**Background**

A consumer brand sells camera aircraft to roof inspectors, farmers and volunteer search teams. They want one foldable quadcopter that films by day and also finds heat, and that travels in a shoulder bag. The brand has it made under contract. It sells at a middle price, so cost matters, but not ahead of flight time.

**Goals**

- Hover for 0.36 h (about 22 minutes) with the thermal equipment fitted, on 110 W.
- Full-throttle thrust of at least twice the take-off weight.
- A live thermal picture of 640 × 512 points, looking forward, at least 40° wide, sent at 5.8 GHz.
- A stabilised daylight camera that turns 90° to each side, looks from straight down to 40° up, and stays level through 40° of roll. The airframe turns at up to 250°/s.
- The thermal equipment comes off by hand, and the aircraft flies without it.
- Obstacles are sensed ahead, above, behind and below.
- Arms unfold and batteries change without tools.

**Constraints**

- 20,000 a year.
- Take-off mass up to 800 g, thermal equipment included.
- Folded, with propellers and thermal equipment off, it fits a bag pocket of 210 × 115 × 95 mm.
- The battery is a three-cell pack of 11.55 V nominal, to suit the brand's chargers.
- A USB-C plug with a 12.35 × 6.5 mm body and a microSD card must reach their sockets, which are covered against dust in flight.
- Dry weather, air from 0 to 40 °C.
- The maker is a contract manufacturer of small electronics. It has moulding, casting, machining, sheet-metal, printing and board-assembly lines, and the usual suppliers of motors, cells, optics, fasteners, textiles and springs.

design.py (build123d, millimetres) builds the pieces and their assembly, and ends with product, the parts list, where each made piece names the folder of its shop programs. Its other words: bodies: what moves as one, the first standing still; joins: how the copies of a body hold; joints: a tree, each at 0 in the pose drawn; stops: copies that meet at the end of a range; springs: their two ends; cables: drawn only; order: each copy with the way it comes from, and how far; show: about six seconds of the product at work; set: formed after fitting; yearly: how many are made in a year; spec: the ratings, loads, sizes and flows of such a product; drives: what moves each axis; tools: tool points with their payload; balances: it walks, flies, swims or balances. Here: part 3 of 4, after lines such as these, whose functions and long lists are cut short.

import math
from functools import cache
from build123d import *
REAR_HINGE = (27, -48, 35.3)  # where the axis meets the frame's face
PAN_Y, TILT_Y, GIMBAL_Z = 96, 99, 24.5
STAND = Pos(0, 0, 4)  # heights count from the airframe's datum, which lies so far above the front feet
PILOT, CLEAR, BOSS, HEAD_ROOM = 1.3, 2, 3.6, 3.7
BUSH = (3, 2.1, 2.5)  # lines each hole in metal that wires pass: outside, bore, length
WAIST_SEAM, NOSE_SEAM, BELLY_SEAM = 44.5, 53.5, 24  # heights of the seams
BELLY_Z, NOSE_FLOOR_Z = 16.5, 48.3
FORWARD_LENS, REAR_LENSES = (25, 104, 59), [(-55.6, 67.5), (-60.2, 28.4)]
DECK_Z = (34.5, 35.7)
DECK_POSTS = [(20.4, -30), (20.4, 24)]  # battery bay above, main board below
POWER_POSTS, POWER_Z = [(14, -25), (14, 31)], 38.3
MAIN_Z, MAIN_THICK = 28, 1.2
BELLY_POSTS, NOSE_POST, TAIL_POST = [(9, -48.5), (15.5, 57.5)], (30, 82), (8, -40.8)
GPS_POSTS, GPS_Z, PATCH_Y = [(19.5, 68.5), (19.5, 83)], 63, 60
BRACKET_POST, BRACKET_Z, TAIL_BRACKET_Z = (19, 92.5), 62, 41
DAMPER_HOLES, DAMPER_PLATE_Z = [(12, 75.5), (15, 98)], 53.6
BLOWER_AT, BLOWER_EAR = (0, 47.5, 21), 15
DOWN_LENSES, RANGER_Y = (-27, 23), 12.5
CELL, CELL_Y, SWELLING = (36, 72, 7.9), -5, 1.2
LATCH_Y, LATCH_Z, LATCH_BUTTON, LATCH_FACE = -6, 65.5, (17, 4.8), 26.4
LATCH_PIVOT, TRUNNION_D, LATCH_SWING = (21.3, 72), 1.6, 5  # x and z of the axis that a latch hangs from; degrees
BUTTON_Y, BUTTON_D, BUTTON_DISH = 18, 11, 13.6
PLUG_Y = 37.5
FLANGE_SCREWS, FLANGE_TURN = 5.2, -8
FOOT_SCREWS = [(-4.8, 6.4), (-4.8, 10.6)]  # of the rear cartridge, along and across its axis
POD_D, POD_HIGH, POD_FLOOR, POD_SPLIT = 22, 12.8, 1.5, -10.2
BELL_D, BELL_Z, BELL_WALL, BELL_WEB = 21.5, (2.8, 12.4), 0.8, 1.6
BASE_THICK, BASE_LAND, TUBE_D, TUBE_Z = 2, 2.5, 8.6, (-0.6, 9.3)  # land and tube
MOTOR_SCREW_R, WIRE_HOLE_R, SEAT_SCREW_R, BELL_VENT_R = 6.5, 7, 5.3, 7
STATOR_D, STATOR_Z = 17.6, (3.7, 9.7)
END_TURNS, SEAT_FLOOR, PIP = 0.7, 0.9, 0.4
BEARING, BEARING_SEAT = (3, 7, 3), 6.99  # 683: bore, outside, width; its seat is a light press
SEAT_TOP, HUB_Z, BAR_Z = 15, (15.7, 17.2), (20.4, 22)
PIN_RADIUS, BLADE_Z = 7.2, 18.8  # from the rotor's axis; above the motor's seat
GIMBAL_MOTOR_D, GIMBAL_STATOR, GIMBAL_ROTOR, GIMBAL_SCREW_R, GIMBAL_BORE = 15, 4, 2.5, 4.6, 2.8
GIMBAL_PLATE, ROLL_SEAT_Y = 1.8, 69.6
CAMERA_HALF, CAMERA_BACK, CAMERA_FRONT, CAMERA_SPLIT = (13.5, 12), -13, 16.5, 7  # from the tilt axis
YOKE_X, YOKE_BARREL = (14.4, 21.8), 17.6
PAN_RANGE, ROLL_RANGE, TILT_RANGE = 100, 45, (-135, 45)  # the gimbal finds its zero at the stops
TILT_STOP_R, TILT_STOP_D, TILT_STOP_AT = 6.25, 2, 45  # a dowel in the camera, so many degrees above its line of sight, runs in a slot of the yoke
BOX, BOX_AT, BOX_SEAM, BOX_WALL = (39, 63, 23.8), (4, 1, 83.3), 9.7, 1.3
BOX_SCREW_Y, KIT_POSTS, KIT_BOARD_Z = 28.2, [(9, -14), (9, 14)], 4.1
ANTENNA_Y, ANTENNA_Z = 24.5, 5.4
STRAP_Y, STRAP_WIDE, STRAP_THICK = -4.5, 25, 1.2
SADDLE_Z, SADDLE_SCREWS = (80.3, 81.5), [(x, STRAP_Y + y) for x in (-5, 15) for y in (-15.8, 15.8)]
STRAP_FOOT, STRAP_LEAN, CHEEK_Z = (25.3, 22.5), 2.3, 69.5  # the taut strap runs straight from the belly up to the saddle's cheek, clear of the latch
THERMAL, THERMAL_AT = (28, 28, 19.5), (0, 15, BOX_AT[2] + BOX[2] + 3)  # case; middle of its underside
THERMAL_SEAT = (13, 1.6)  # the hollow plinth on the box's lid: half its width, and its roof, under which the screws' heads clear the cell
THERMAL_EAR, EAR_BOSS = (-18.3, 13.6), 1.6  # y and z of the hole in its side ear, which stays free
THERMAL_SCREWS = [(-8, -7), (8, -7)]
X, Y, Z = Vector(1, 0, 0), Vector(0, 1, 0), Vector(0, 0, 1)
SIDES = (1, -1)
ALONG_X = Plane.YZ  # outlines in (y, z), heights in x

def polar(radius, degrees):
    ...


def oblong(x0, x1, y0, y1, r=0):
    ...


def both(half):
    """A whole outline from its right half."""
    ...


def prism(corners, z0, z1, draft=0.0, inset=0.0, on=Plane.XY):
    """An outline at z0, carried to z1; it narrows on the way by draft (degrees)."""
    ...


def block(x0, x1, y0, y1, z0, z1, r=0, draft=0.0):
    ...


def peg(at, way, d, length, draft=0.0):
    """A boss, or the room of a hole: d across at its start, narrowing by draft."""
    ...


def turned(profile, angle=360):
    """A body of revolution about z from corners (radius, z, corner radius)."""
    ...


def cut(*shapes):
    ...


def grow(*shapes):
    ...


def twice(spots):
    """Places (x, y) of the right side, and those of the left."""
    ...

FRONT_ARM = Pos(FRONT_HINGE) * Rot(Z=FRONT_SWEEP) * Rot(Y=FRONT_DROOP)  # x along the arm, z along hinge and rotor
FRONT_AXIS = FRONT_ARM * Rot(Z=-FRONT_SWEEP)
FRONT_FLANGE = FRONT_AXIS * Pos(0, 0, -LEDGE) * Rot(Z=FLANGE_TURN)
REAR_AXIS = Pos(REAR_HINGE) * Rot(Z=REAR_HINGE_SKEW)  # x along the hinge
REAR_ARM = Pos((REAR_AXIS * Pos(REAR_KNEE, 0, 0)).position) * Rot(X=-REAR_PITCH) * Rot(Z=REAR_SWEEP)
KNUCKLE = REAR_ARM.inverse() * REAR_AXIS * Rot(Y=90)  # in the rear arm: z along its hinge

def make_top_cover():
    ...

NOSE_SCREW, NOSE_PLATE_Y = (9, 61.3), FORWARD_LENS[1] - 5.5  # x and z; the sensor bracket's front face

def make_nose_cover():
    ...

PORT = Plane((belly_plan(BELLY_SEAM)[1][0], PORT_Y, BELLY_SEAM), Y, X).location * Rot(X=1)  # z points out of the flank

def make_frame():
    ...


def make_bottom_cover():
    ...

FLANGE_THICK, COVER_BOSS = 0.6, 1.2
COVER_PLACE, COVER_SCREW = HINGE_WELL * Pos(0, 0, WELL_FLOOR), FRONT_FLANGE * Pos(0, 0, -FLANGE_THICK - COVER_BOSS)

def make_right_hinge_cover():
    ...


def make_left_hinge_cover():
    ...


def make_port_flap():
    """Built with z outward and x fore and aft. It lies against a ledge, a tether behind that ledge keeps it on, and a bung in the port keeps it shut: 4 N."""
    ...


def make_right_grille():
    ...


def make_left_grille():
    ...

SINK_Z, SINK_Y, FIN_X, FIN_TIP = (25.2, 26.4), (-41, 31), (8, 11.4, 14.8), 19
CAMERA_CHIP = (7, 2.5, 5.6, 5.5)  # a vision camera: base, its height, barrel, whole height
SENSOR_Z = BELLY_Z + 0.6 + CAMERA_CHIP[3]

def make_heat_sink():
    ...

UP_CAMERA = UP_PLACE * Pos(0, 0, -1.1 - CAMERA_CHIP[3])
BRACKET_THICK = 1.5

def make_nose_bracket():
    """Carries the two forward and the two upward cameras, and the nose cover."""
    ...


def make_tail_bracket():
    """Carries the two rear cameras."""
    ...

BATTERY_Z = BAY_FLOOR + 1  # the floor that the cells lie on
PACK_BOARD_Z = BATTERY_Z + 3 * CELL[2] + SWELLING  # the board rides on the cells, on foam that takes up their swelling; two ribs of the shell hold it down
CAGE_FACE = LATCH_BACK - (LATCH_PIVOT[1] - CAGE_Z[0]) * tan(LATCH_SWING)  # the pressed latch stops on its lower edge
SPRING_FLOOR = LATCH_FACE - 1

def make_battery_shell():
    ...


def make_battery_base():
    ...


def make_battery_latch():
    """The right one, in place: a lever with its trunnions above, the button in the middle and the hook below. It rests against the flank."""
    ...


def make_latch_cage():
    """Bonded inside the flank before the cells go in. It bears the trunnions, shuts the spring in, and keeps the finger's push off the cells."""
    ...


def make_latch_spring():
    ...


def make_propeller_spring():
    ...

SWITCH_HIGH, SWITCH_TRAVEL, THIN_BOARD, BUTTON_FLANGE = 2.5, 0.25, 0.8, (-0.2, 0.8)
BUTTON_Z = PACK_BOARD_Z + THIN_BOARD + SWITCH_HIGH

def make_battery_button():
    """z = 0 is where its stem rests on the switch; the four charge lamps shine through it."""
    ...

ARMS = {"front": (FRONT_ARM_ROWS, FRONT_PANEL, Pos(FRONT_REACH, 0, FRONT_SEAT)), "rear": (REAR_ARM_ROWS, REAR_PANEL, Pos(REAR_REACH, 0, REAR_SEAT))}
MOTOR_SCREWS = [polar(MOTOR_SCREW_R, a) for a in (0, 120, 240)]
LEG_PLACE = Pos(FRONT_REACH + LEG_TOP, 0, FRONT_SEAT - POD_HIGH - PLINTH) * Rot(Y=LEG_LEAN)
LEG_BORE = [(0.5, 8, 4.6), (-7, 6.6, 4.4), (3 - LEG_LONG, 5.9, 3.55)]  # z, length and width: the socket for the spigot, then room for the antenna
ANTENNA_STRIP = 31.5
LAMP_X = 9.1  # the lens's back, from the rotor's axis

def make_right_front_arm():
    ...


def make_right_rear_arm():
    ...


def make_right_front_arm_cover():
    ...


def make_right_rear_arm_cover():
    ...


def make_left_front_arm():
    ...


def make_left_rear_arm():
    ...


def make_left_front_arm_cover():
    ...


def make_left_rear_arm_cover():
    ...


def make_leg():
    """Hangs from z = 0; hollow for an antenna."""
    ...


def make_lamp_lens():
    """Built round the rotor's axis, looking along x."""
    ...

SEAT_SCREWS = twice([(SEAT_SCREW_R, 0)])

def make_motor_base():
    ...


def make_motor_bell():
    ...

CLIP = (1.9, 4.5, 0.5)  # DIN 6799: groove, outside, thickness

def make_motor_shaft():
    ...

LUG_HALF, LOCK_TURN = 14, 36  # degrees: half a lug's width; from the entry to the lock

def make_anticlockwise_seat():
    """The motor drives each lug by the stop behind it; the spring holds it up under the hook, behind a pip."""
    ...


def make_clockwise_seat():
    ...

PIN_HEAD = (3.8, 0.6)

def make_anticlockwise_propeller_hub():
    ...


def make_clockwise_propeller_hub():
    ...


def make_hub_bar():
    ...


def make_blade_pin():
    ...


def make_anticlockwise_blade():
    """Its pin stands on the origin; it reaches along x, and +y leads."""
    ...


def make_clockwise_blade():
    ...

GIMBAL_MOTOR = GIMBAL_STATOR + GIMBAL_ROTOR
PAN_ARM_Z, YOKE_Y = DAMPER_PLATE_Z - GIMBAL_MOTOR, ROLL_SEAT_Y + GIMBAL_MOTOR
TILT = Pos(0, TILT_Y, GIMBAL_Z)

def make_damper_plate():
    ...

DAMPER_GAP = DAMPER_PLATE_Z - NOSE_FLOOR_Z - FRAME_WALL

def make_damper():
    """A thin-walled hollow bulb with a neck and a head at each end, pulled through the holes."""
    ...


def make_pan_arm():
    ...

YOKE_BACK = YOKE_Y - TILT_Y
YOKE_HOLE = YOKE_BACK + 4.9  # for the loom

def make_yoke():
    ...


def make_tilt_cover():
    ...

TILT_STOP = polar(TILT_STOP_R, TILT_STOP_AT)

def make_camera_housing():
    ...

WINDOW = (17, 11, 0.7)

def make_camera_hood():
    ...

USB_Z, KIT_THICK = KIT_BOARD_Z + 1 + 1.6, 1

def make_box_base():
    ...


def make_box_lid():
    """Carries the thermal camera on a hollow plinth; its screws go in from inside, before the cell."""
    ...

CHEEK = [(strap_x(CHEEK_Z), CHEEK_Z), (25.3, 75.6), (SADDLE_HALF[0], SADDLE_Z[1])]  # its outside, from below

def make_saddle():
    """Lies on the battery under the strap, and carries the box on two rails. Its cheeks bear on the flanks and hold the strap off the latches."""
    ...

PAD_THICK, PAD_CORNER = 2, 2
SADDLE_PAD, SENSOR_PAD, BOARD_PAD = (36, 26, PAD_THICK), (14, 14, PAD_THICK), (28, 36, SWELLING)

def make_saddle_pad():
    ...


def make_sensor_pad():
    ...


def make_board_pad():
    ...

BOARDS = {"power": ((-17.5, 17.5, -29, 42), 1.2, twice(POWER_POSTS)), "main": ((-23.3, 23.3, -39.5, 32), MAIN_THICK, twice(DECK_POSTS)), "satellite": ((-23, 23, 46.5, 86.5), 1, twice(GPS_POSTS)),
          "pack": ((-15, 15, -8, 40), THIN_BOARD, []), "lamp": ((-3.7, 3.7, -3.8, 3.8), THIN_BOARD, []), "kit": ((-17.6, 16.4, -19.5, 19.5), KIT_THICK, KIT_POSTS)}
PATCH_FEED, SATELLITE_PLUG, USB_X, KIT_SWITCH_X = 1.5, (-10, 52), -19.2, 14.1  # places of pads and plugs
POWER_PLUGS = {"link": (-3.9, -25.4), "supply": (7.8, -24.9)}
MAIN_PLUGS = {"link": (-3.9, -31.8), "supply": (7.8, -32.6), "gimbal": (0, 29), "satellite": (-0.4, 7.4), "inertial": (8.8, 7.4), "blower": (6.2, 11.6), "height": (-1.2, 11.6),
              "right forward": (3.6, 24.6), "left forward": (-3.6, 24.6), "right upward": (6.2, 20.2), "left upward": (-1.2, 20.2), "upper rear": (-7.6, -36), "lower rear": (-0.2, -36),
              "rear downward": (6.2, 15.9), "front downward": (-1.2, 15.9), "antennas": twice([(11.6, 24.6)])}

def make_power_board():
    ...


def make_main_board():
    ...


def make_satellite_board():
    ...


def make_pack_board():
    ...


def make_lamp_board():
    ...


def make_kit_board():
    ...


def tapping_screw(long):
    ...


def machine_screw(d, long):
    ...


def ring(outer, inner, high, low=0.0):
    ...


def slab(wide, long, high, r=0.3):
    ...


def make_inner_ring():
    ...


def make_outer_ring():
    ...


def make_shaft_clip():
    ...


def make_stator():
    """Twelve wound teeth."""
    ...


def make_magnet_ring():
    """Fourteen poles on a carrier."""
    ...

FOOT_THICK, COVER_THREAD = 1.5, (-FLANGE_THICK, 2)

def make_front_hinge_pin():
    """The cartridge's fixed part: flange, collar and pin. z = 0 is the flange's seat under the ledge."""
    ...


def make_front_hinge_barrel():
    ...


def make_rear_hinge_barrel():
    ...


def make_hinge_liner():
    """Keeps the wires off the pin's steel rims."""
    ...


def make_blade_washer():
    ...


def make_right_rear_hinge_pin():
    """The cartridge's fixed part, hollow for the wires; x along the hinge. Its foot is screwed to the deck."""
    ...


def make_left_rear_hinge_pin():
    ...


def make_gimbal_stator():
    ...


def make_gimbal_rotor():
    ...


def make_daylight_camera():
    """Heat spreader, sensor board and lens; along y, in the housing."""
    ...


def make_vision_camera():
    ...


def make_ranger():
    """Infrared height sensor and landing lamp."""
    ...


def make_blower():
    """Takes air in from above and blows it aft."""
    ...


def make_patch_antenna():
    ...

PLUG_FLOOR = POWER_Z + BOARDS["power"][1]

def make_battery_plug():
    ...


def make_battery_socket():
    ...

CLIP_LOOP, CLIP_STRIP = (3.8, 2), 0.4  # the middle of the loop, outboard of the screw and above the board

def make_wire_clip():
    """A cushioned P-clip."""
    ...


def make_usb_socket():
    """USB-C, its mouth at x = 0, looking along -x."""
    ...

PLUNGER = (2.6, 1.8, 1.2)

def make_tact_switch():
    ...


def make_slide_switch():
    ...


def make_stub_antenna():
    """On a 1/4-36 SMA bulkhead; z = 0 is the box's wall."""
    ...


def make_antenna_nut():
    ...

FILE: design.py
def make_thermal_camera():
    """Cased core with a 9 mm germanium lens; it looks along y."""
    wide, long, high = THERMAL
    axis, (ear_y, ear_z) = high / 2 + 1, THERMAL_EAR
    with BuildPart() as camera:
        with BuildSketch():
            Rectangle(wide, long)
        extrude(amount=high)
        chamfer(camera.edges().filter_by(Axis.Y) + camera.edges().filter_by(Axis.X), 0.7)
        cut(prism([(-15, 3), (-12.5, 3), (-12.5, 15), (-15, 15)], -1, high + 1), prism([(0, -1), (15, -1), (15, 5.5), (5, 2)], -15, -10, on=ALONG_X))
        grow(block(-wide / 2 - 1.3, -wide / 2 + 1, -long / 2 + 0.5, 2, 6.5, high - 1.5, 0.5), prism(oblong(ear_y - 2.8, -long / 2 + 1, ear_z - 5, ear_z + 5, 1.5), wide / 2 - EAR_BOSS - 1.4, wide / 2 - EAR_BOSS, on=ALONG_X))
        add(Pos(0, long / 2, axis) * Rot(X=-90) * turned([(0, -1), (8.4, -1), (8.4, 4), (9.3, 4), (9.3, 7.5), (8.8, 7.5), (8.8, 8.3), (9.7, 8.3), (9.7, 13, 0.6), (7.2, 13), (6, 11.4), (0, 12.2)]))
        cut(*(Pos(0, 0, axis) * Rot(Y=18 * k) * block(-0.5, 0.5, long / 2 + 8.8, long / 2 + 14, 9.25, 10) for k in range(20)))
        cut(*(block(-8, 6, -15, -long / 2 + 0.6, 3.2 + 3.2 * k, 4.6 + 3.2 * k) for k in range(3)), block(-3, 4, -15, -long / 2 + 2, 14, 16.4))
        cut(*(peg((x, y, 0), Z, 2, 4) for x, y in THERMAL_SCREWS), peg((9, ear_y, ear_z), X, CLEAR, 5))
        for place in (facing((-6, long / 2 - 2.4, high), Z), facing((-12.5, long / 2 - 2.4, high - 3.5), -X)):  # the screws of its case
            cut(place * peg((0, 0, 0), -Z, 2.6, 0.9))
            add(place * Pos(0, 0, -0.9) * machine_screw(1, 1))
    return camera.part


def make_strap():
    """Hook-and-loop webbing, as it lies taut round belly and saddle."""
    path = both([(22, BELLY_Z, 1), (24.2, 18.7, 2), (*STRAP_FOOT, 3), *((x, z, 0.3) for x, z in CHEEK)])
    with BuildPart() as strap:
        add(prism(path, -STRAP_WIDE / 2, STRAP_WIDE / 2, inset=-STRAP_THICK, on=Plane.XZ))
        cut(prism(path, -STRAP_WIDE, STRAP_WIDE, on=Plane.XZ))
    return strap.part


# ================================================================ where the copies stand
def mirrored(place):
    """A place of the right side, as it is on the left; a piece's own y changes hands."""
    own = Plane(place)
    return Plane(*(Vector(-v.X, v.Y, v.Z) for v in (own.origin, own.x_dir, own.z_dir))).location


def pair(place):
    return [place, mirrored(place)]


def facing(at, way):
    return Plane(Vector(at), z_dir=Vector(way)).location


def point(place, *at):
    return [round(v, 3) for v in (place * Pos(*at or (0, 0, 0))).position]


def way(place, direction=Z):
    return [round(v, 5) for v in (place * Pos(direction)).position - place.position]


CORNERS = ["front right", "front left", "rear right", "rear left"]
ARM_PLACES = [*pair(FRONT_ARM), *pair(REAR_ARM)]
MOTORS = [*pair(FRONT_ARM * ARMS["front"][2]), *pair(REAR_ARM * ARMS["rear"][2])]
SPIN = [1, -1, -1, 1]  # anticlockwise from above is +1
HUB_ANGLES = [21.5, -19.5, 173, -172]  # from the arm's direction
BLADE_ANGLES = [(-95, -97), (-107, -106), (81, 93), (-79, -90)]  # from straight out
ROTORS = [motor * Rot(Z=angle) for motor, angle in zip(MOTORS, HUB_ANGLES)]
PINS = [rotor * Rot(Z=180 * k) * Pos(PIN_RADIUS, 0, 0) for rotor in ROTORS for k in (0, 1)]
BLADES = [pin * Pos(0, 0, BLADE_Z) * Rot(Z=BLADE_ANGLES[k // 2][k % 2]) for k, pin in enumerate(PINS)]
BEARINGS = [*(motor * Pos(0, 0, z) for motor in MOTORS for z in (TUBE_Z[0], TUBE_Z[1] - BEARING[2])), TILT * facing((-CAMERA_HALF[0] - GIMBAL_ROTOR + 0.4, 0, 0), -X)]
FLIP = Rot(X=180)
GIMBAL_MOTORS = [Pos(0, PAN_Y, DAMPER_PLATE_Z) * FLIP, Pos(0, ROLL_SEAT_Y, GIMBAL_Z) * Rot(X=-90), TILT * Pos(CAMERA_HALF[0] + GIMBAL_MOTOR, 0, 0) * Rot(Y=-90)]
LATCHES = [Pos(), Pos(0, 2 * LATCH_Y, 0) * Rot(Z=180)]
BOX_PLACE, THERMAL_PLACE = Pos(BOX_AT), Pos(THERMAL_AT)
ANTENNAS = [BOX_PLACE * Pos(-BOX[0] / 2, side * ANTENNA_Y, ANTENNA_Z) * Rot(Y=-90) * Rot(Z=90) for side in SIDES]
VISION = [*pair(Pos(FORWARD_LENS[0], NOSE_PLATE_Y, FORWARD_LENS[2]) * Rot(X=-90)), *pair(UP_CAMERA), *(Pos(0, y + CAMERA_CHIP[3], z) * Rot(X=90) for y, z in REAR_LENSES), *(Pos(0, y, SENSOR_Z) * FLIP for y in DOWN_LENSES)]
CHIP_Y, CHIP_HIGH, THERMAL_PAD, SENSOR_Y = -7, 1.1, 0.7, 54  # the pad is squeezed to 0.5
BUSHES = [*(motor * Pos(-WIRE_HOLE_R, 0, 0) for motor in MOTORS), facing((0, ROLL_SEAT_Y, GIMBAL_Z), -Y), TILT * facing((YOKE_X[0], YOKE_HOLE, 0), X)]


def heads(spots, z, up=1):
    return [facing((x, y, z), Z * up) for x, y in spots]

SCREWS = {  # by length, and by what they hold
    "Screw": {"bay": heads(twice(DECK_POSTS), WAIST_SEAM + 0.9), "nose": heads(twice([NOSE_POST]), NOSE_SEAM - 1.2, -1), "belly": heads(twice(BELLY_POSTS), BELLY_SEAM - 1.2, -1),
              "power": heads(twice(POWER_POSTS), PLUG_FLOOR + CLIP_STRIP), "satellite": heads(twice(GPS_POSTS), GPS_Z + BOARDS["satellite"][1]), "blower": heads(twice([(BLOWER_EAR, BLOWER_AT[1])]), BLOWER_AT[2] + 1, -1),
              "nose bracket": heads(twice([BRACKET_POST]), BRACKET_Z + BRACKET_THICK), "tail bracket": heads(twice([TAIL_POST]), TAIL_BRACKET_Z + BRACKET_THICK),
              "nose cover": [facing((side * NOSE_SCREW[0], NOSE_PLATE_Y - BRACKET_THICK, NOSE_SCREW[1]), -Y) for side in SIDES],
              "feet": [p for x, y in FOOT_SCREWS for p in pair(REAR_AXIS * Pos(x, y, DECK_Z[1] - REAR_HINGE[2] + FOOT_THICK))],
              "box": [BOX_PLACE * p for p in heads([(0, side * BOX_SCREW_Y) for side in SIDES], BOX_SEAM - 1.2, -1)],
              "saddle": heads(SADDLE_SCREWS, BOX_AT[2] + BOX_WALL), "kit board": [BOX_PLACE * p for p in heads(KIT_POSTS, KIT_BOARD_Z + KIT_THICK)]},
    "Long screw": {"sink": heads(twice(DECK_POSTS), SINK_Z[0], -1)},
    "Short screw": {"flanges": [p for side in SIDES for p in pair(FRONT_FLANGE * Pos(0, side * FLANGE_SCREWS, -FLANGE_THICK) * FLIP)]},
    "Cover screw": {"hinge covers": pair(COVER_SCREW * FLIP)},
    "Motor screw": {corner: [motor * p for p in heads(MOTOR_SCREWS, -POD_FLOOR, -1)] for corner, motor in zip(CORNERS, MOTORS)},
    "Seat screw": {corner + " seat": [rotor * p for p in heads(SEAT_SCREWS, BELL_Z[1] + SEAT_FLOOR)] for corner, rotor in zip(CORNERS, ROTORS)},
    "Camera screw": {"plinth": [THERMAL_PLACE * p for p in heads(THERMAL_SCREWS, -THERMAL_SEAT[1], -1)]},
    "Gimbal screw": {"pan stator": [GIMBAL_MOTORS[0] * p for p in heads(twice([(GIMBAL_SCREW_R, 0)]), -1.2, -1)], "roll stator": [GIMBAL_MOTORS[1] * p for p in heads(twice([(GIMBAL_SCREW_R, 0)]), -GIMBAL_PLATE, -1)],
                     **{name: [motor * p for p in heads(twice([(GIMBAL_SCREW_R, 0)]), GIMBAL_MOTOR + GIMBAL_PLATE)] for name, motor in zip(("pan rotor", "roll rotor"), GIMBAL_MOTORS)}},
}


def each(piece, places):
    return [STAND * place * piece for place in places]


def screw_places(kind):
    return [place for places in SCREWS[kind].values() for place in places]


def spun(places, spin, each_rotor=1):
    return [p for k, p in enumerate(places) if SPIN[k // each_rotor] == spin]


if __name__ == "__main__":
    assembly = Compound(children=[
        STAND * make_frame(),  # Frame-1
        STAND * make_top_cover(),  # Top cover-1
        STAND * make_nose_cover(),  # Nose cover-1
        STAND * make_bottom_cover(),  # Bottom cover-1
        STAND * COVER_PLACE * make_right_hinge_cover(),  # Right hinge cover-1
        STAND * mirrored(COVER_PLACE) * make_left_hinge_cover(),  # Left hinge cover-1
        *each(make_port_flap(), [PORT, mirrored(PORT) * Rot(Z=180)]),  # Port flap
        STAND * make_right_grille(),  # Right grille-1
        STAND * make_left_grille(),  # Left grille-1
        STAND * make_heat_sink(),  # Heat sink-1
        STAND * make_nose_bracket(),  # Nose bracket-1
        STAND * make_tail_bracket(),  # Tail bracket-1
        *each(make_vision_camera(), VISION),  # Vision camera
        STAND * Pos(0, RANGER_Y, SENSOR_Z) * FLIP * make_ranger(),  # Height sensor-1
        STAND * Pos(BLOWER_AT) * make_blower(),  # Blower-1
        STAND * Pos(0, 0, POWER_Z) * make_power_board(),  # Power board-1
        STAND * Pos(0, PLUG_Y, PLUG_FLOOR) * make_battery_plug(),  # Battery plug-1
        *each(make_wire_clip(), [Pos(x, y, PLUG_FLOOR) * Rot(Z=180 * (x < 0)) for x, y in twice(POWER_POSTS)]),  # Wire clip
        STAND * Pos(0, 0, MAIN_Z + MAIN_THICK) * Rot(Y=180) * make_main_board(),  # Main board-1
        STAND * Pos(0, CHIP_Y, MAIN_Z - CHIP_HIGH) * slab(14, 14, CHIP_HIGH),  # Processor-1
        STAND * Pos(0, CHIP_Y, SINK_Z[1]) * slab(14, 14, THERMAL_PAD),  # Thermal pad-1
        STAND * Pos(0, 0, GPS_Z) * make_satellite_board(),  # Satellite board-1
        STAND * Pos(0, PATCH_Y, GPS_Z + BOARDS["satellite"][1]) * make_patch_antenna(),  # Patch antenna-1
        STAND * Pos(0, SENSOR_Y, DECK_Z[1]) * make_sensor_pad(),  # Sensor pad-1
        STAND * Pos(0, SENSOR_Y, DECK_Z[1] + PAD_THICK) * slab(14, 14, 6, 1.5),  # Inertial module-1
        STAND * make_battery_shell(),  # Battery shell-1
        STAND * make_battery_base(),  # Battery base-1
        *each(make_battery_latch(), LATCHES),  # Battery latch
        *each(make_latch_spring(), [p * facing((CAGE_FACE, LATCH_Y, LATCH_Z), X) for p in LATCHES]),  # Latch spring
        *each(make_latch_cage(), LATCHES),  # Latch cage
        STAND * Pos(0, BUTTON_Y, BUTTON_Z) * make_battery_button(),  # Battery button-1
        *each(slab(*CELL, 2), [Pos(0, CELL_Y, BATTERY_Z + k * CELL[2]) for k in range(3)]),  # Cell
        STAND * Pos(0, CELL_Y + (CELL[1] - BOARD_PAD[1]) / 2 - 2, PACK_BOARD_Z - SWELLING) * make_board_pad(),  # Board pad-1
        STAND * Pos(0, 0, PACK_BOARD_Z) * make_pack_board(),  # Pack board-1
        STAND * Pos(0, BUTTON_Y, PACK_BOARD_Z + THIN_BOARD) * make_tact_switch(),  # Pack switch-1
        STAND * Pos(0, BUTTON_Y, BUTTON_Z - PLUNGER[2]) * slab(*PLUNGER),  # Switch plunger-1
        STAND * Pos(0, PLUG_Y, BATTERY_Z) * make_battery_socket(),  # Battery socket-1
        STAND * ARM_PLACES[0] * make_right_front_arm(),  # Right front arm-1
        STAND * ARM_PLACES[1] * make_left_front_arm(),  # Left front arm-1
        STAND * ARM_PLACES[2] * make_right_rear_arm(),  # Right rear arm-1
        STAND * ARM_PLACES[3] * make_left_rear_arm(),  # Left rear arm-1
        STAND * ARM_PLACES[0] * make_right_front_arm_cover(),  # Right front arm cover-1
        STAND * ARM_PLACES[1] * make_left_front_arm_cover(),  # Left front arm cover-1
        STAND * ARM_PLACES[2] * make_right_rear_arm_cover(),  # Right rear arm cover-1
        STAND * ARM_PLACES[3] * make_left_rear_arm_cover(),  # Left rear arm cover-1
        *each(make_leg(), pair(FRONT_ARM * LEG_PLACE)),  # Leg
        *each(slab(4, 3, ANTENNA_STRIP), pair(FRONT_ARM * LEG_PLACE * Pos(0, 0, LEG_BORE[-1][0]))),  # Leg antenna
        *each(make_lamp_lens(), MOTORS),  # Lamp lens
        *each(make_lamp_board(), [m * Plane((LAMP_X - THIN_BOARD, 0, -7.25), Y, X).location for m in MOTORS]),  # Lamp board
        *each(make_front_hinge_pin(), pair(FRONT_FLANGE)),  # Front hinge pin
        *each(make_front_hinge_barrel(), pair(FRONT_ARM)),  # Front hinge barrel
        STAND * REAR_AXIS * make_right_rear_hinge_pin(),  # Right rear hinge pin-1
        STAND * mirrored(REAR_AXIS) * make_left_rear_hinge_pin(),  # Left rear hinge pin-1
        *each(make_rear_hinge_barrel(), pair(REAR_ARM * KNUCKLE)),  # Rear hinge barrel
        *each(make_hinge_liner(), pair(REAR_AXIS * Rot(Y=90))),  # Hinge liner
        *each(make_motor_base(), MOTORS),  # Motor base
        *each(ring(BUSH[0] + 0.1, *BUSH[1:]), BUSHES),  # Wire bush
        *each(make_stator(), MOTORS),  # Stator
        *each(make_outer_ring(), BEARINGS),  # Bearing outer ring
        *each(make_inner_ring(), BEARINGS),  # Bearing inner ring
        *each(make_motor_bell(), ROTORS),  # Motor bell
        *each(make_magnet_ring(), ROTORS),  # Magnet ring
        *each(make_motor_shaft(), ROTORS),  # Motor shaft
        *each(make_shaft_clip(), [r * Pos(0, 0, TUBE_Z[0] - CLIP[2]) for r in ROTORS]),  # Shaft clip
        *each(make_anticlockwise_seat(), spun(ROTORS, 1)),  # Anticlockwise seat
        *each(make_clockwise_seat(), spun(ROTORS, -1)),  # Clockwise seat
        *each(make_propeller_spring(), [r * Pos(0, 0, BELL_Z[1]) for r in ROTORS]),  # Propeller spring
        *each(make_anticlockwise_propeller_hub(), spun(ROTORS, 1)),  # Anticlockwise propeller hub
        *each(make_clockwise_propeller_hub(), spun(ROTORS, -1)),  # Clockwise propeller hub
        *each(make_blade_washer(), [p * Pos(0, 0, HUB_Z[1]) for p in PINS]),  # Blade washer
        *each(make_hub_bar(), ROTORS),  # Hub bar
        *each(make_blade_pin(), [p * Pos(0, 0, HUB_Z[0] + PIN_HEAD[1]) for p in PINS]),  # Blade pin
        *each(make_anticlockwise_blade(), spun(BLADES, 1, 2)),  # Anticlockwise blade
        *each(make_clockwise_blade(), spun(BLADES, -1, 2)),  # Clockwise blade
        STAND * make_damper_plate(),  # Damper plate-1
        *each(make_damper(), heads(twice(DAMPER_HOLES), DAMPER_PLATE_Z - DAMPER_GAP / 2)),  # Damper
        *each(make_gimbal_stator(), GIMBAL_MOTORS),  # Gimbal stator
        *each(make_gimbal_rotor(), GIMBAL_MOTORS),  # Gimbal rotor
        STAND * make_pan_arm(),  # Pan arm-1
        STAND * TILT * make_yoke(),  # Yoke-1
        *each(make_tilt_cover(), [TILT, TILT * Rot(Y=180)]),  # Tilt cover
        STAND * TILT * make_camera_housing(),  # Camera housing-1
        STAND * TILT * make_camera_hood(),  # Camera hood-1
        STAND * TILT * make_daylight_camera(),  # Daylight camera-1
        STAND * TILT * Pos(0, CAMERA_FRONT + 0.5, 0) * Rot(X=-90) * slab(*WINDOW, 2),  # Camera window-1
        STAND * TILT * facing((-10.6, 0, 0), -X) * ring(BEARING[0], 0, 8),  # Tilt pin-1
        STAND * TILT * facing((-10.6, *TILT_STOP), -X) * ring(TILT_STOP_D, 0, 6),  # Tilt stop-1
        STAND * Pos(0, STRAP_Y, 0) * make_strap(),  # Strap-1
        STAND * make_saddle(),  # Saddle-1
        STAND * Pos(0, STRAP_Y, SADDLE_Z[0] - PAD_THICK) * make_saddle_pad(),  # Saddle pad-1
        STAND * THERMAL_PLACE * make_thermal_camera(),  # Thermal camera-1
        STAND * BOX_PLACE * make_box_base(),  # Box base-1
        STAND * BOX_PLACE * make_box_lid(),  # Box lid-1
        STAND * BOX_PLACE * Pos(0, 0, KIT_BOARD_Z) * make_kit_board(),  # Kit board-1
        STAND * BOX_PLACE * Pos(USB_X, 0, KIT_BOARD_Z + KIT_THICK) * make_usb_socket(),  # Charge socket-1
        STAND * BOX_PLACE * Pos(KIT_SWITCH_X, 0, KIT_BOARD_Z + KIT_THICK) * make_slide_switch(),  # Kit switch-1
        STAND * BOX_PLACE * Pos(0, 0, BOX[2] - BOX_WALL - 10) * slab(34, 52, 10, 2),  # Kit cell-1
        *each(make_stub_antenna(), ANTENNAS),  # Stub antenna
        *each(make_antenna_nut(), [a * Pos(0, 0, -BOX_WALL - 1.9) for a in ANTENNAS]),  # Antenna nut
        *each(tapping_screw(5), screw_places("Screw")),  # Screw
        *each(tapping_screw(8), screw_places("Long screw")),  # Long screw
        *each(tapping_screw(4), screw_places("Short screw")),  # Short screw
        *each(machine_screw(2, 4), screw_places("Motor screw")),  # Motor screw
        *each(machine_screw(1.6, 2.5), screw_places("Seat screw")),  # Seat screw
        *each(machine_screw(1.6, 3), screw_places("Cover screw")),  # Cover screw
        *each(machine_screw(2, 5), screw_places("Camera screw")),  # Camera screw
        *each(machine_screw(1.6, 4), screw_places("Gimbal screw")),  # Gimbal screw
    ])


# ================================================================ product
GREY, DARK, BLACK, METAL = "#9a9da0 plastic", "#2b2c2e plastic", "black plastic", "#8d9094 paint"
MADE = [  # material, finish, pieces
    ("PC-ABS", GREY, ["Top cover", "Nose cover", "Bottom cover", "Right hinge cover", "Left hinge cover", "Battery shell", "Battery base", "Battery latch", "Latch cage"]),
    ("PC", GREY, ["Battery button"]),  # a light-diffusing grade
    ("PA6-GF30", GREY, ["Frame", "Leg", *(f"{hand} {end} arm{part}" for hand in ("Right", "Left") for end in ("front", "rear") for part in ("", " cover"))]),
    ("PA6-GF30", DARK, ["Anticlockwise seat", "Clockwise seat", "Anticlockwise propeller hub", "Clockwise propeller hub", "Hub bar", "Anticlockwise blade", "Clockwise blade", "Damper plate", "Saddle"]),
    ("ABS", BLACK, ["Box base", "Box lid", "Right grille", "Left grille"]), ("PC-ABS", "#8d9094 plastic", ["Tilt cover"]), ("PC", "clear", ["Lamp lens"]), ("TPE", GREY, ["Port flap"]), ("silicone", "black rubber", ["Damper"]),
    ("foam", "black foam", ["Saddle pad", "Sensor pad", "Board pad"]),
    ("aluminium A380", METAL, ["Pan arm", "Yoke", "Camera housing", "Camera hood"]), ("aluminium A380", "aluminium", ["Heat sink", "Nose bracket", "Tail bracket"]),
    ("aluminium 6061-T6", "aluminium", ["Motor base"]), ("free-cutting steel 11SMnPb30", "nickel", ["Motor bell"]), ("stainless steel 420", "stainless steel", ["Motor shaft"]),
    ("stainless steel 304", "stainless steel", ["Blade pin", "Latch spring", "Propeller spring"]),
    ("FR4", BLACK, ["Power board", "Main board", "Satellite board", "Pack board", "Lamp board", "Kit board"]),
]


def tapped(d, pitch, spots, z0, z1):
    return [{"male": False, "d": d, "pitch": pitch, "from": [x, y, z0], "to": [x, y, z1]} for x, y in spots]


def unit(name, material, finish, grams, **more):
    return {"bought": name, "material": material, "finish": finish, "grams": grams, **more}


MOTOR_UNIT = "frameless brushless outrunner motor 1806, 12 slots, 14 poles, 1250 KV, 11.55 V 5.3 A, 10 A peak"
GIMBAL_UNIT = "brushless gimbal servo motor 15 x 6.5, hollow shaft, with Hall sensors and driver, 12 V 0.5 A, 15 mN m"
SWITCH_UNIT = "tact switch 4.2 x 3.2 x 2.5 with snap dome, 1.6 N, 12 V 50 mA"
FRONT_UNIT, REAR_UNIT = "sprung cam torque hinge cartridge, flanged, 0.3 N m", "sprung cam torque hinge cartridge, hollow, 0.3 N m"
BOUGHT = {  # machine screws and antenna nuts are set with threadlocker
    "Screw": {"bought": "TAPPING 1.7x5", "finish": "blackened steel"}, "Long screw": {"bought": "TAPPING 1.7x8", "finish": "blackened steel"},
    "Short screw": {"bought": "TAPPING 1.7x4", "finish": "blackened steel"},
    "Motor screw": {"bought": "ISO7045 M2x4"}, "Seat screw": {"bought": "ISO7045 M1.6x2.5", "finish": "blackened steel"}, "Camera screw": {"bought": "ISO7045 M2x5", "finish": "blackened steel"},
    "Gimbal screw": {"bought": "ISO7045 M1.6x4", "finish": "blackened steel"}, "Tilt pin": {"bought": "ISO2338 3x8"}, "Tilt stop": {"bought": "ISO2338 2x6"}, "Shaft clip": {"bought": "DIN6799 1.9"},
    "Cover screw": {"bought": "ISO7045 M1.6x3", "finish": "blackened steel"},
    "Wire bush": unit("silicone wire bush 3 x 2.1 x 2.5", "silicone", "black rubber", 0.01), "Wire clip": unit("cushioned P-clip for 3 mm", "steel", "blackened steel", 0.15),
    "Hinge liner": unit("flanged PTFE sleeve 3.5 x 3.1 x 15.5", "plastic", "white plastic", 0.07),
    "Blade washer": unit("wave washer 2.6 x 5 x 0.08, 0.5 high, 1.5 N at 0.3", "stainless steel", "stainless steel", 0.01, flexible=True),
    "Bearing outer ring": {"bought": "BEARING 683"}, "Bearing inner ring": {"bought": "BEARING 683"},
    "Stator": unit(MOTOR_UNIT, "steel", "copper", 8.5),
    "Magnet ring": unit(MOTOR_UNIT, "steel", "nickel", 3),
    "Front hinge pin": unit(FRONT_UNIT, "steel", "blackened steel", 2.2, threads=tapped(1.6, 0.35, [(0, 0)], *COVER_THREAD)), "Front hinge barrel": unit(FRONT_UNIT, "steel", "steel", 1.4),
    "Right rear hinge pin": unit(REAR_UNIT, "steel", "blackened steel", 2.8), "Left rear hinge pin": unit(REAR_UNIT, "steel", "blackened steel", 2.8), "Rear hinge barrel": unit(REAR_UNIT, "steel", "steel", 1),
    "Gimbal stator": unit(GIMBAL_UNIT, "steel", "blackened steel", 4, threads=tapped(1.6, 0.35, twice([(GIMBAL_SCREW_R, 0)]), 0, 3.4)),
    "Gimbal rotor": unit(GIMBAL_UNIT, "steel", "steel", 2.4, threads=tapped(1.6, 0.35, twice([(GIMBAL_SCREW_R, 0)]), GIMBAL_MOTOR, GIMBAL_STATOR + 0.05)),
    "Daylight camera": unit("camera module, 1 inch 20 MP, 88 degree f/2.8 lens, with gyroscope, 5 V 1.5 W", "aluminium", BLACK, 19),
    "Camera window": unit("coated glass window 17 x 11 x 0.7", "glass", "clear", 0.3),
    "Vision camera": unit("stereo vision camera module 7 x 7, 2.8 V 0.1 W", "plastic", BLACK, 0.5),
    "Height sensor": unit("infrared time-of-flight sensor module with landing lamp, 5 V 0.5 W", "plastic", BLACK, 0.9),
    "Inertial module": unit("weighted inertial module with barometer, 3.3 V 0.05 W", "zinc", "steel", 6),
    "Blower": unit("blower fan 25 x 25 x 7, 12 V 0.6 W", "plastic", BLACK, 5),
    "Processor": unit("vision and video processor, BGA 14 x 14, 5 W", "plastic", BLACK, 0.6), "Thermal pad": unit("thermal pad 14 x 14 x 0.7, 6 W/mK", "silicone", "#5b7fa6 rubber", 0.3),
    "Patch antenna": unit("ceramic GNSS patch antenna 25 x 25 x 4", "ceramic", "#d9c79a plastic", 9.5),
    "Leg antenna": unit("dipole antenna strip 2.4 and 5.8 GHz, foam backed", "plastic", BLACK, 0.3),
    "Battery plug": unit("battery blade plug, 4 ways, 30 A", "plastic", BLACK, 2), "Battery socket": unit("battery blade socket, 4 ways, 30 A", "plastic", BLACK, 2),
    "Cell": unit("lithium polymer pouch cell 793672, 3.85 V 3.5 Ah, 10 C, with thermistor", "aluminium", "aluminium", 55),
    "Pack switch": unit(SWITCH_UNIT, "plastic", "steel", 0.08), "Switch plunger": unit(SWITCH_UNIT, "plastic", BLACK, 0.02),
    "Strap": unit("hook-and-loop strap 25 x 260", "fabric", "black fabric", 4),
    "Thermal camera": unit("cased thermal camera 640 x 512, 9 mm lens, 49 x 39 degrees, with moulded-in lead, 3.3 to 5 V, 1.2 W", "aluminium", "#1c1c1e paint", 45, threads=tapped(2, 0.4, THERMAL_SCREWS, 0, 4)),
    "Kit cell": unit("lithium pouch cell 103450, 3.7 V, 2 Ah, with protection board and thermistor", "aluminium", "aluminium", 34),
    "Kit switch": unit("slide switch 6.7 x 2.7, 6 V 0.5 A", "plastic", BLACK, 0.1),
    "Charge socket": unit("USB-C socket, 5 V 3 A", "steel", "steel", 0.8),
    "Stub antenna": unit("stub antenna 5.8 GHz on SMA bulkhead", "plastic", BLACK, 3.5, threads=[{"male": True, "d": 6.35, "pitch": 0.706, "from": [0, 0, 0], "to": [0, 0, -3.8]}]),
    "Antenna nut": unit("SMA nut 1/4-36", "brass", "brass", 0.3, threads=tapped(6.35, 0.706, [(0, 0)], 0, 1.8)),
}


def copies(piece, *numbers):
    return [f"{piece}-{n}" for n in numbers]


def one(*pieces):
    return [f"{piece}-1" for piece in pieces]


def screws(*jobs):
    """The copies that do these jobs."""
    return [f"{kind}-{n}" for kind, uses in SCREWS.items() for n, job in enumerate((job for job, places in uses.items() for _ in places), 1) if job in jobs]


def put(names, direction=None, travel=40, **more):
    return {"put": [names] if isinstance(names, str) else names, **({"from": list(direction), "travel": travel} if direction else {}), **more}


def group(name, *steps):
    return {"group": name, "steps": list(steps)}


def standing(spot):
    return point(STAND, *spot)


def times(direction, length):
    return [length * v for v in direction]


FRONT_FOLD, REAR_FOLD, BLADE_STOP, HOOK_TRAVEL = 110, 180, 118, 1
bodies, joins, joints, stops, drives, motor_steps, arm_steps, propeller_steps = {"frame": []}, [], [], [], [], [], [], []
for k, corner in enumerate(CORNERS):
    n, front, side, spin, motor = k + 1, k < 2, SIDES[k % 2], SPIN[k], MOTORS[k]
    up, down = way(motor), way(motor, -Z)
    hand, turning = ("Right", "Left")[k % 2], "Anticlockwise" if spin > 0 else "Clockwise"
    arm, cover = one(*(f"{hand} {'front' if front else 'rear'} arm{part}" for part in ("", " cover")))
    pin, barrel = (f"Front hinge pin-{n}", f"Front hinge barrel-{n}") if front else (f"{hand} rear hinge pin-1", f"Rear hinge barrel-{n - 2}")
    base, stator, bell, magnets, shaft, clip, spring, bar, lens, lamp = (f"{p}-{n}" for p in ("Motor base", "Stator", "Motor bell", "Magnet ring", "Motor shaft", "Shaft clip", "Propeller spring", "Hub bar", "Lamp lens", "Lamp board"))
    seat, hub = (f"{turning} {p}-{1 if front else 2}" for p in ("seat", "propeller hub"))
    blades = copies(f"{turning} blade", *((1, 2) if front else (3, 4)))
    outer, inner, pins, washers = (copies(p, 2 * n - 1, 2 * n) for p in ("Bearing outer ring", "Bearing inner ring", "Blade pin", "Blade washer"))
    leg = [f"Leg-{n}", f"Leg antenna-{n}"] if front else []
    bodies[f"{corner} arm"] = [arm, cover, barrel, base, f"Wire bush-{n}", stator, lens, lamp, *outer, *leg, *screws(corner)]
    bodies[f"{corner} rotor"] = [bell, magnets, shaft, clip, seat, spring, hub, bar, *inner, *pins, *washers, *screws(corner + " seat")]
    joins += [[cover, arm, "glue"], [barrel, arm, "press"], [lens, arm, "glue"], [lamp, lens, "glue"],  # an arm is changed as one unit, with its motor and lamp
              [f"Wire bush-{n}", base, "press"], [stator, base, "glue"], [magnets, bell, "glue"], [shaft, bell, "press"], [spring, bell, "press"], [clip, shaft, "snap"], *([ring_, base, "press"] for ring_ in outer), *([p, bar, "stake"] for p in pins),
              *([ring_, shaft, "press"] for ring_ in inner),  # a push fit, held between collar and clip
              [hub, seat, "snap"]]  # a sprung bayonet, pushed down and turned
    if front:
        joins += [[leg[0], cover, "glue"], [leg[1], leg[0], "glue"]]
    else:
        joins.append([f"Hinge liner-{n - 2}", pin, "press"])
    hinge = pair(FRONT_AXIS if front else REAR_ARM * KNUCKLE)[k % 2]
    joints.append({"name": f"{corner} fold", "type": "hinge", "on": "frame", "moves": f"{corner} arm", "at": point(hinge), "axis": way(hinge, Z * (-side if front else side)), "range": [0, FRONT_FOLD if front else REAR_FOLD],
                   "holds_by": [pin, barrel], "lifted": True, **({"after": {f"{CORNERS[k + 2]} fold": REAR_FOLD}} if front else {})})
    stops.append({"joint": f"{corner} fold", "at": 0, "between": [arm, "Frame-1"]})
    joints.append({"name": f"{corner} rotor", "type": "hinge", "on": f"{corner} arm", "moves": f"{corner} rotor", "at": point(motor, 0, 0, 5), "axis": way(motor, Z * spin)})
    drives.append({"joint": f"{corner} rotor", "by": [stator, magnets], "rated": 0.04, "peak": 0.075, "speed": 60000})  # 10,000 rpm; 1250 KV gives 0.0076 N m for each ampere
    for b, blade in enumerate(blades):
        bodies[f"{corner} blade {b + 1}"] = [blade]
        joints.append({"name": f"{corner} blade {b + 1}", "type": "hinge", "on": f"{corner} rotor", "moves": f"{corner} blade {b + 1}", "at": point(BLADES[2 * k + b]), "axis": up,
                       "range": [-BLADE_STOP - BLADE_ANGLES[k][b], BLADE_STOP - BLADE_ANGLES[k][b]], "holds_by": [washers[b], blade],  # 2 N mm keep it folded; the spin flings it straight
                       "after": {f"{corner} blade {2 - b}": -BLADE_ANGLES[k][1 - b]}})
    motor_steps += [group(f"{corner} bell", put(bell), put(magnets, down), put(seat, up), put(screws(corner + " seat"), up), put(spring, up)),
                    group(f"{corner} spindle", put(shaft), put([outer[1], inner[1]], down)),  # the upper bearing is pressed up to the collar by its inner ring, and then into the base by its outer ring
                    group(f"{corner} motor", put(base), put(f"Wire bush-{n}", up), put(f"@{corner} spindle", up), put([outer[0], inner[0]], down),  # the lower one by both rings at once, with collar and tube on the anvil
                          put(clip, way(ROTORS[k], -X), 15), put(stator, up), put(f"@{corner} bell", up)),  # the bell is pressed on by its hub, with only the shaft's lower end on the anvil
                    group(f"{corner} lamp", put(lens), put(lamp, way(motor, -X))), *([group(f"{corner} leg", put(leg[0]), put(leg[1], way(pair(FRONT_ARM * LEG_PLACE)[k])))] if front else []),
                    group(f"{corner} arm", put(arm), put(f"@{corner} motor", up), put(screws(corner), down), put(f"@{corner} lamp", down), put(cover, down), *([put(f"@{corner} leg", down)] if front else []))]
    if front:
        arm_steps += [put(f"@{corner} arm", way(ARM_PLACES[k], X)), put([pin, barrel], path=[times(down, 23), [side * 15, 0, 0]]), put(screws("flanges")[k::2], down, 12), put(f"{hand} hinge cover-1", -Z), put(screws("hinge covers")[k], down, 12)]
    else:
        arm_steps += [put([pin, barrel], path=[times(way(hinge), -9.2), [0, 0, 50]]), put(screws("feet")[k % 2::2], Z), put(f"Hinge liner-{n - 2}", way(hinge)), put(f"@{corner} arm", way(hinge))]
    propeller_steps += [group(f"{corner} propeller", put(hub), put(washers, up), put(blades, up), put(bar, up), put(pins, down)), put(f"@{corner} propeller", up, turn={"at": point(STAND * motor), "axis": up, "angle": spin * LOCK_TURN})]

bodies["pan arm"] = ["Pan arm-1", "Gimbal rotor-1", "Gimbal stator-2", "Wire bush-5", *screws("pan rotor", "roll stator")]
bodies["yoke"] = ["Yoke-1", "Gimbal rotor-2", "Gimbal stator-3", "Bearing outer ring-9", "Wire bush-6", *copies("Tilt cover", 1, 2), *screws("roll rotor")]
bodies["camera"] = [*one("Camera housing", "Camera hood", "Daylight camera", "Camera window", "Tilt pin", "Tilt stop"), "Gimbal rotor-3", "Bearing inner ring-9"]
bodies["button"] = one("Battery button", "Switch plunger")

joints += [{"name": "pan", "type": "hinge", "on": "frame", "moves": "pan arm", "at": [0, PAN_Y, PAN_ARM_Z + 3], "axis": [0, 0, 1], "range": [-PAN_RANGE, PAN_RANGE]},
           {"name": "roll", "type": "hinge", "on": "pan arm", "moves": "yoke", "at": [0, YOKE_Y - 3, GIMBAL_Z], "axis": [0, 1, 0], "range": [-ROLL_RANGE, ROLL_RANGE]},  # just beyond, the yoke meets the pan arm
           {"name": "tilt", "type": "hinge", "on": "yoke", "moves": "camera", "at": point(TILT), "axis": [1, 0, 0], "range": list(TILT_RANGE)},
           {"name": "button", "type": "slide", "on": "frame", "moves": "button", "at": [0, BUTTON_Y, BUTTON_Z], "axis": [0, 0, -1], "range": [0, SWITCH_TRAVEL],
            "holds_by": one("Switch plunger", "Pack switch")}]  # the box covers it, so the aircraft is switched on before the kit is strapped on; the switch's dome springs it back
stops += [*({"joint": "pan", "at": side * PAN_RANGE, "between": one("Pan arm", "Damper plate")} for side in SIDES), *({"joint": "tilt", "at": end, "between": one("Tilt stop", "Yoke")} for end in TILT_RANGE)]
drives += [{"joint": name, "by": [f"Gimbal stator-{n}", f"Gimbal rotor-{n}"], "rated": 0.008, "peak": 0.015, "speed": 600} for n, name in enumerate(("pan", "roll", "tilt"), 1)]  # the airframe turns at up to 250 degrees a second
springs = []
for n, (name, side) in enumerate(zip(("right latch", "left latch"), SIDES), 1):
    bodies[name] = [f"Battery latch-{n}"]
    joints.append({"name": name, "type": "hinge", "on": "frame", "moves": name, "at": [side * LATCH_PIVOT[0], LATCH_Y, LATCH_PIVOT[1]], "axis": [0, side, 0], "range": [0, LATCH_SWING]})
    springs.append({"copy": f"Latch spring-{n}", "from": ["frame", standing((side * CAGE_FACE, LATCH_Y, LATCH_Z))], "to": [name, standing((side * SPRING_FLOOR, LATCH_Y, LATCH_Z))]})
    stops += [{"joint": name, "at": 0, "between": [f"Battery latch-{n}", "Battery shell-1"]}, {"joint": name, "at": LATCH_SWING, "between": [f"Battery latch-{n}", f"Latch cage-{n}"]}]
    joins.append([f"Latch cage-{n}", "Battery shell-1", "glue"])
joints = [{**joint, "at": standing(joint["at"])} for joint in joints]
joins += [*([f"Vision camera-{n}", holder, "glue"] for n, holder in enumerate(one(*["Nose bracket"] * 4, *["Tail bracket"] * 2, *["Heat sink"] * 2), 1)),
          *([f"Tilt cover-{n}", "Yoke-1", "glue"] for n in (1, 2)), *([f"Damper-{n}", holder, "snap"] for n in range(1, 5) for holder in one("Frame", "Damper plate")),
          *([*one(a, b), how] for a, b, how in (
              ("Right grille", "Frame", "glue"), ("Left grille", "Frame", "glue"), ("Height sensor", "Heat sink", "glue"), ("Daylight camera", "Camera housing", "glue"), ("Camera hood", "Camera housing", "glue"), ("Camera window", "Camera hood", "glue"),
              ("Battery plug", "Power board", "solder"), ("Processor", "Main board", "solder"), ("Patch antenna", "Satellite board", "solder"), ("Pack switch", "Pack board", "solder"), ("Charge socket", "Kit board", "solder"), ("Kit switch", "Kit board", "solder"),
              ("Battery shell", "Battery base", "weld"), ("Battery socket", "Battery base", "glue"), ("Tilt pin", "Camera housing", "press"), ("Tilt stop", "Camera housing", "press"),
              ("Thermal pad", "Heat sink", "glue"),  # tacky, and squeezed by the sink's screws
              ("Sensor pad", "Frame", "glue"), ("Inertial module", "Sensor pad", "glue"), ("Saddle pad", "Saddle", "glue"),
              ("Cell", "Battery base", "glue"), ("Pack board", "Board pad", "glue"), ("Kit cell", "Box lid", "glue"),  # pads and cells are stuck with double-sided tape
              ("Strap", "Saddle", "tie"), ("Strap", "Bottom cover", "tie"))),  # drawn tight and shut by hook and loop
          ["Cell-2", "Cell-1", "glue"], ["Cell-3", "Cell-2", "glue"], ["Board pad-1", "Cell-3", "glue"], ["Wire bush-5", "Pan arm-1", "press"], ["Wire bush-6", "Yoke-1", "press"],
          ["Gimbal stator-3", "Yoke-1", "glue"], ["Gimbal rotor-3", "Camera housing-1", "glue"], ["Bearing outer ring-9", "Yoke-1", "press"], ["Bearing inner ring-9", "Tilt pin-1", "press"]]


def gimbal_motor(n):
    return [f"Gimbal stator-{n}", f"Gimbal rotor-{n}"]


order = [
    *motor_steps,
    group("gimbal", put("Pan arm-1"), put("Wire bush-5", -Y), put(gimbal_motor(1), Z), put(screws("pan rotor"), -Z), put(gimbal_motor(2), Y, 15), put(screws("roll stator"), -Y), put("Yoke-1", Y), put(screws("roll rotor"), Y),
          put("Camera housing-1", Y), put("Tilt pin-1", -X), put("Tilt stop-1", -X),  # an anvil reaches into the empty housing and backs its left wall and the dowels' ends
          put(["Bearing outer ring-9", "Bearing inner ring-9"], -X),  # pressed by both rings at once, with a forked shim between yoke and housing
          put(gimbal_motor(3), X), put("Daylight camera-1", Y), put("Camera hood-1", Y), put("Camera window-1", Y), put("Wire bush-6", X), put("Tilt cover-1", X), put("Tilt cover-2", -X)),
    group("power board", put("Power board-1"), put("Battery plug-1", Z)),
    group("main board", put("Main board-1"), put("Processor-1", -Z)),
    group("heat sink", put("Heat sink-1"), put("Thermal pad-1", Z), put([*copies("Vision camera", 7, 8), "Height sensor-1"], -Z)),
    group("satellite board", put("Satellite board-1"), put("Patch antenna-1", Z)),
    group("nose", put("Nose bracket-1"), put(copies("Vision camera", 1, 2), Y), put(copies("Vision camera", 3, 4), way(UP_CAMERA)), put("Nose cover-1", Y), put(screws("nose cover"), -Y)),
    group("tail", put("Tail bracket-1"), put(copies("Vision camera", 5, 6), -Y)),
    group("pack board", put("Pack board-1"), put(one("Pack switch", "Switch plunger"), Z)),
    group("cells", put("Battery base-1"), put("Battery socket-1", Z), *(put(f"Cell-{n}", Z) for n in (1, 2, 3)), put("Board pad-1", Z), put("@pack board", Z)),  # wired and tested in the open
    group("battery", put("Battery shell-1"), put("Battery button-1", -Z), *(put(f"{piece}-{n}", -side * X, 12) for n, side in enumerate(SIDES, 1) for piece in ("Battery latch", "Latch spring", "Latch cage")), put("@cells", -Z)),
    group("box lid", put("Box lid-1"), put("Thermal camera-1", Z), put(screws("plinth"), -Z), put("Kit cell-1", -Z)),
    group("kit board", put("Kit board-1"), put(one("Charge socket", "Kit switch"), Z)),
    group("box", put("Saddle-1"), put("Saddle pad-1", -Z), put("Box base-1", Z), put(screws("saddle"), Z), put("@kit board", path=[[1.5, 0, 0], [0, 0, 30]]), put(screws("kit board"), Z),
          put(copies("Stub antenna", 1, 2), -X), put(copies("Antenna nut", 1, 2), X, 6), put("@box lid", Z), put(screws("box"), -Z)),
    group("airframe", put("Frame-1"), put(one("Right grille", "Left grille"), -Y), put("Sensor pad-1", Z), put("Inertial module-1", Z), *arm_steps,
          put("@tail", path=[[0, 1, 0], [0, 0, 60]]), put(screws("tail bracket"), Z), put("Blower-1", -Z), put(screws("blower"), -Z), put("@main board", -Z), put("@heat sink", -Z), put(screws("sink"), -Z),
          put(copies("Port flap", 1, 2), -Z), put(copies("Damper", 1, 2, 3, 4), Z), put("Damper plate-1", Z), put("@gimbal", -Z), put(screws("pan stator"), Z),
          put("@nose", Z), put(screws("nose bracket"), Z), put("@satellite board", Z), put(screws("satellite"), Z),
          put("@power board", Z), put(copies("Wire clip", 1, 2, 3, 4), Z), put(screws("power"), Z),  # last, when every lead has been plugged into the main board from above
          put("Top cover-1", Z, 60), put(screws("bay"), Z), put(screws("nose"), -Z), put("Bottom cover-1", -Z), put(screws("belly"), -Z)),
    put("@battery"), put("@airframe", -Z, aside={f"Battery latch-{n}": [-side * HOOK_TRAVEL, 0, 0] for n, side in enumerate(SIDES, 1)}),  # the battery clicks in from above, and its hooks swing back on their ramps
    *propeller_steps,
    put("@box", Z), put("Strap-1", in_place="threaded"),
]


def run(body, *spots, place=Pos()):
    """Points of a cable on one body."""
    return [(body, (place * Pos(spot)).position) for spot in spots]


def lifted(spots, dz, dx=0.0):
    return [(x + dx, y, z + dz) for x, y, z in spots]


def course(runs, side):
    """Bodies, points and directions of a way that is laid out on the right; side -1 mirrors it."""
    marks = [(body if side > 0 else body.replace("right", "left"), Vector(side * p.X, p.Y, p.Z)) for points in runs for body, p in points]
    spots = [p for _, p in marks]
    ways = [((b - p).normalized() + (p - a).normalized() if a != p != b else b - a).normalized() for a, p, b in zip([spots[0], *spots], spots, [*spots[1:], spots[-1]])]
    return [(*mark, direction) for mark, direction in zip(marks, ways)]


def lead(d, marks):
    return {"d": d, "finish": "black rubber", "through": [[body, [round(v, 2) for v in standing(p)], [round(v, 3) for v in direction]] for body, p, direction in marks]}


def cable(d, *runs, side=1):
    """A coax, a flat cable or a loom in one sleeve."""
    return lead(d, course(runs, side))


def wires(count, d, pitch, *runs, side=1):
    """Single wires side by side, which fan out to a row of pads at their end."""
    marks, across, normals = course(runs, side), Vector(pitch).normalized(), []
    for _, _, direction in reversed(marks):
        across = (across - direction * across.dot(direction)).normalized()
        normals.insert(0, across)
    spread, (last, end, down) = d / 2 / math.sin(math.pi / count), marks[-1]
    return [lead(d, [*((body, p + normal * a + direction.cross(normal) * b, direction) for (body, p, direction), normal in zip(marks[:-1], normals)), (last, end + Vector(pitch) * ((count - 1) / 2 - k), down)])
            for k, (a, b) in enumerate(polar(spread, 90 + 360 / count * (k - (count - 1) / 2)) for k in range(count))]


def clipped(n, dz):
    """Through the wire clip on the rear (0) or the front (1) post of the power board, toward the board's middle."""
    x, y = POWER_POSTS[n]
    return [(x + CLIP_LOOP[0], y + math.copysign(1.8, y) * end, PLUG_FLOOR + CLIP_LOOP[1] + dz) for end in SIDES]


def main_plug(name, dx=0.0, side=1):
    """side -1 for a way that is laid out on the right and mirrored."""
    return side * MAIN_PLUGS[name][0] + dx, MAIN_PLUGS[name][1], MAIN_Z + MAIN_THICK + 1.6


def jumper(name):
    """From the main board up round the rear edge of the power board."""
    x, y = POWER_PLUGS[name]
    return run("frame", main_plug(name), (x, y - 7, 39.6), (x, y - 4, 43.4), (x, y, PLUG_FLOOR + 1.6))


# Rails: the pack gives 11.55 V, 33 A at most (three cells of 3.5 Ah), through a 40 A fuse and two switches in its plus lead, each doubled, with a heat sensor that limits the throttle; its button wakes the monitor, and cuts all drives.
# The middle cell lies turned over, and its tabs are welded to those of its neighbours; a tap wire runs from each of the two joints to the monitor's plug
# The power board makes 5 V, 2 A, and feeds the main board 11.55 V, 2.6 A at most, through a 5 A fuse and two pairs of 2.5 A contacts. The main board makes 3.3 V, 2 A; 2.8 V, 0.5 A; and 0.9 V, 6 A.
# Rotors: one sensorless controller and six transistors each on the power board, 10 A peak and 30 A for all four, three wires through each arm. Hovering, a front rotor gives 2.1 N (7,700 rpm, 3.1 A) and a rear one 1.5 N; at full throttle each gives 4.3 N (11,000 rpm, 6 A).
# Arm lamps: 5 V, switched on the power board, two wires through each arm. Leg antennas: coax to the main board's radio.
# Gimbal motors with their Hall sensors: 11.55 V through a 2 A fuse, a pair of 0.5 A contacts and wires for each, and a serial line. Daylight camera: 5 V, and video to the processor.
# These run in one loom through the three hollow shafts, with branches to the stators; it is threaded before its plug is crimped on.
# Vision cameras (2.8 V) and height sensor (5 V): a flat cable and a socket for each. Inertial module, satellite board (3.3 V) and blower (11.55 V, 0.5 A fuse): each on its plug of the main board.
# The kit draws 0.45 A from its own protected cell, 3.7 V, whose thermistor stops the charger. Stub antennas: on the kit board. Thermal camera: its lead runs through the box's lid to the kit board; it is threaded before its plug is crimped on.
FRONT_CHANNEL = [(89, 0, 2), (70, 0, 3.2), (45, -0.3, 4.5), (22, -1.6, 6.8), (13, -1.9, 7.5), (9.4, -2.6, 7.6), (8, -5.2, 7.6)]
FRONT_POCKET = [(37.6, 45.2, 62.6), (31.5, 43.3, 62.9), (26, 44, 62.8)]
REAR_CHANNEL = [(78, 0, -4.8), (55, 0, -2), (25, 0, 0), (8, 0, 0), (2, -0.1, 0)]
REAR_BORE = [(6.6, 0, 0), (2, 0, 0), (-2, 0, 0), (-7.6, 0, 0)]
MOTOR_WIRES = [(-WIRE_HOLE_R, 0, STATOR_Z[0] - END_TURNS), (-WIRE_HOLE_R, 0, -1.2), (-8.6, 0, -5)]
LAMP_WIRES = [(LAMP_X - THIN_BOARD, 0, -9.4), (4, 2.4, -8.8), (-4, 2.4, -8.4)]
YOKE_CHANNEL = [(0, YOKE_BACK + 1.4, 0), (4, YOKE_HOLE, -0.27), (13, YOKE_HOLE, -0.27), (17.2, YOKE_HOLE, -0.27), (20, YOKE_BACK + 8.6, 0), (20.9, -8, 0), (20.9, -2.4, 0), (19.2, 0, 0)]
KIT_PLUG_Z = KIT_BOARD_Z + KIT_THICK + 1.5
UP_WINDOW = [(0, 34, 32.2), (0, 41, 33.4), (0, 43.2, 37.5), (0, 46.6, 43.5), (0, 48.5, 51)]
LINK_Y, LINK_Z, LINK_LOOP = CELL_Y + CELL[1] / 2, BATTERY_Z + 1.5 * CELL[2], 2  # where the middle cell's tabs leave it, and how far a welded pair stands out
TAP_WIRES = [[(5, 33.4, 60.6), (-6, 34.4, 62), (-14.6, 34.4, 64.6), (-18, 32, 71.4), (-17.4, 28.6, 74), (-14.4, 26, 75.3)], [(-14.4, 32.4, 63.4), (-16, 32, 69.6), (-16.2, 30.4, 73.4), (-13.4, 27.8, 75.2)]]  # round the pack board's left edge
cables = []
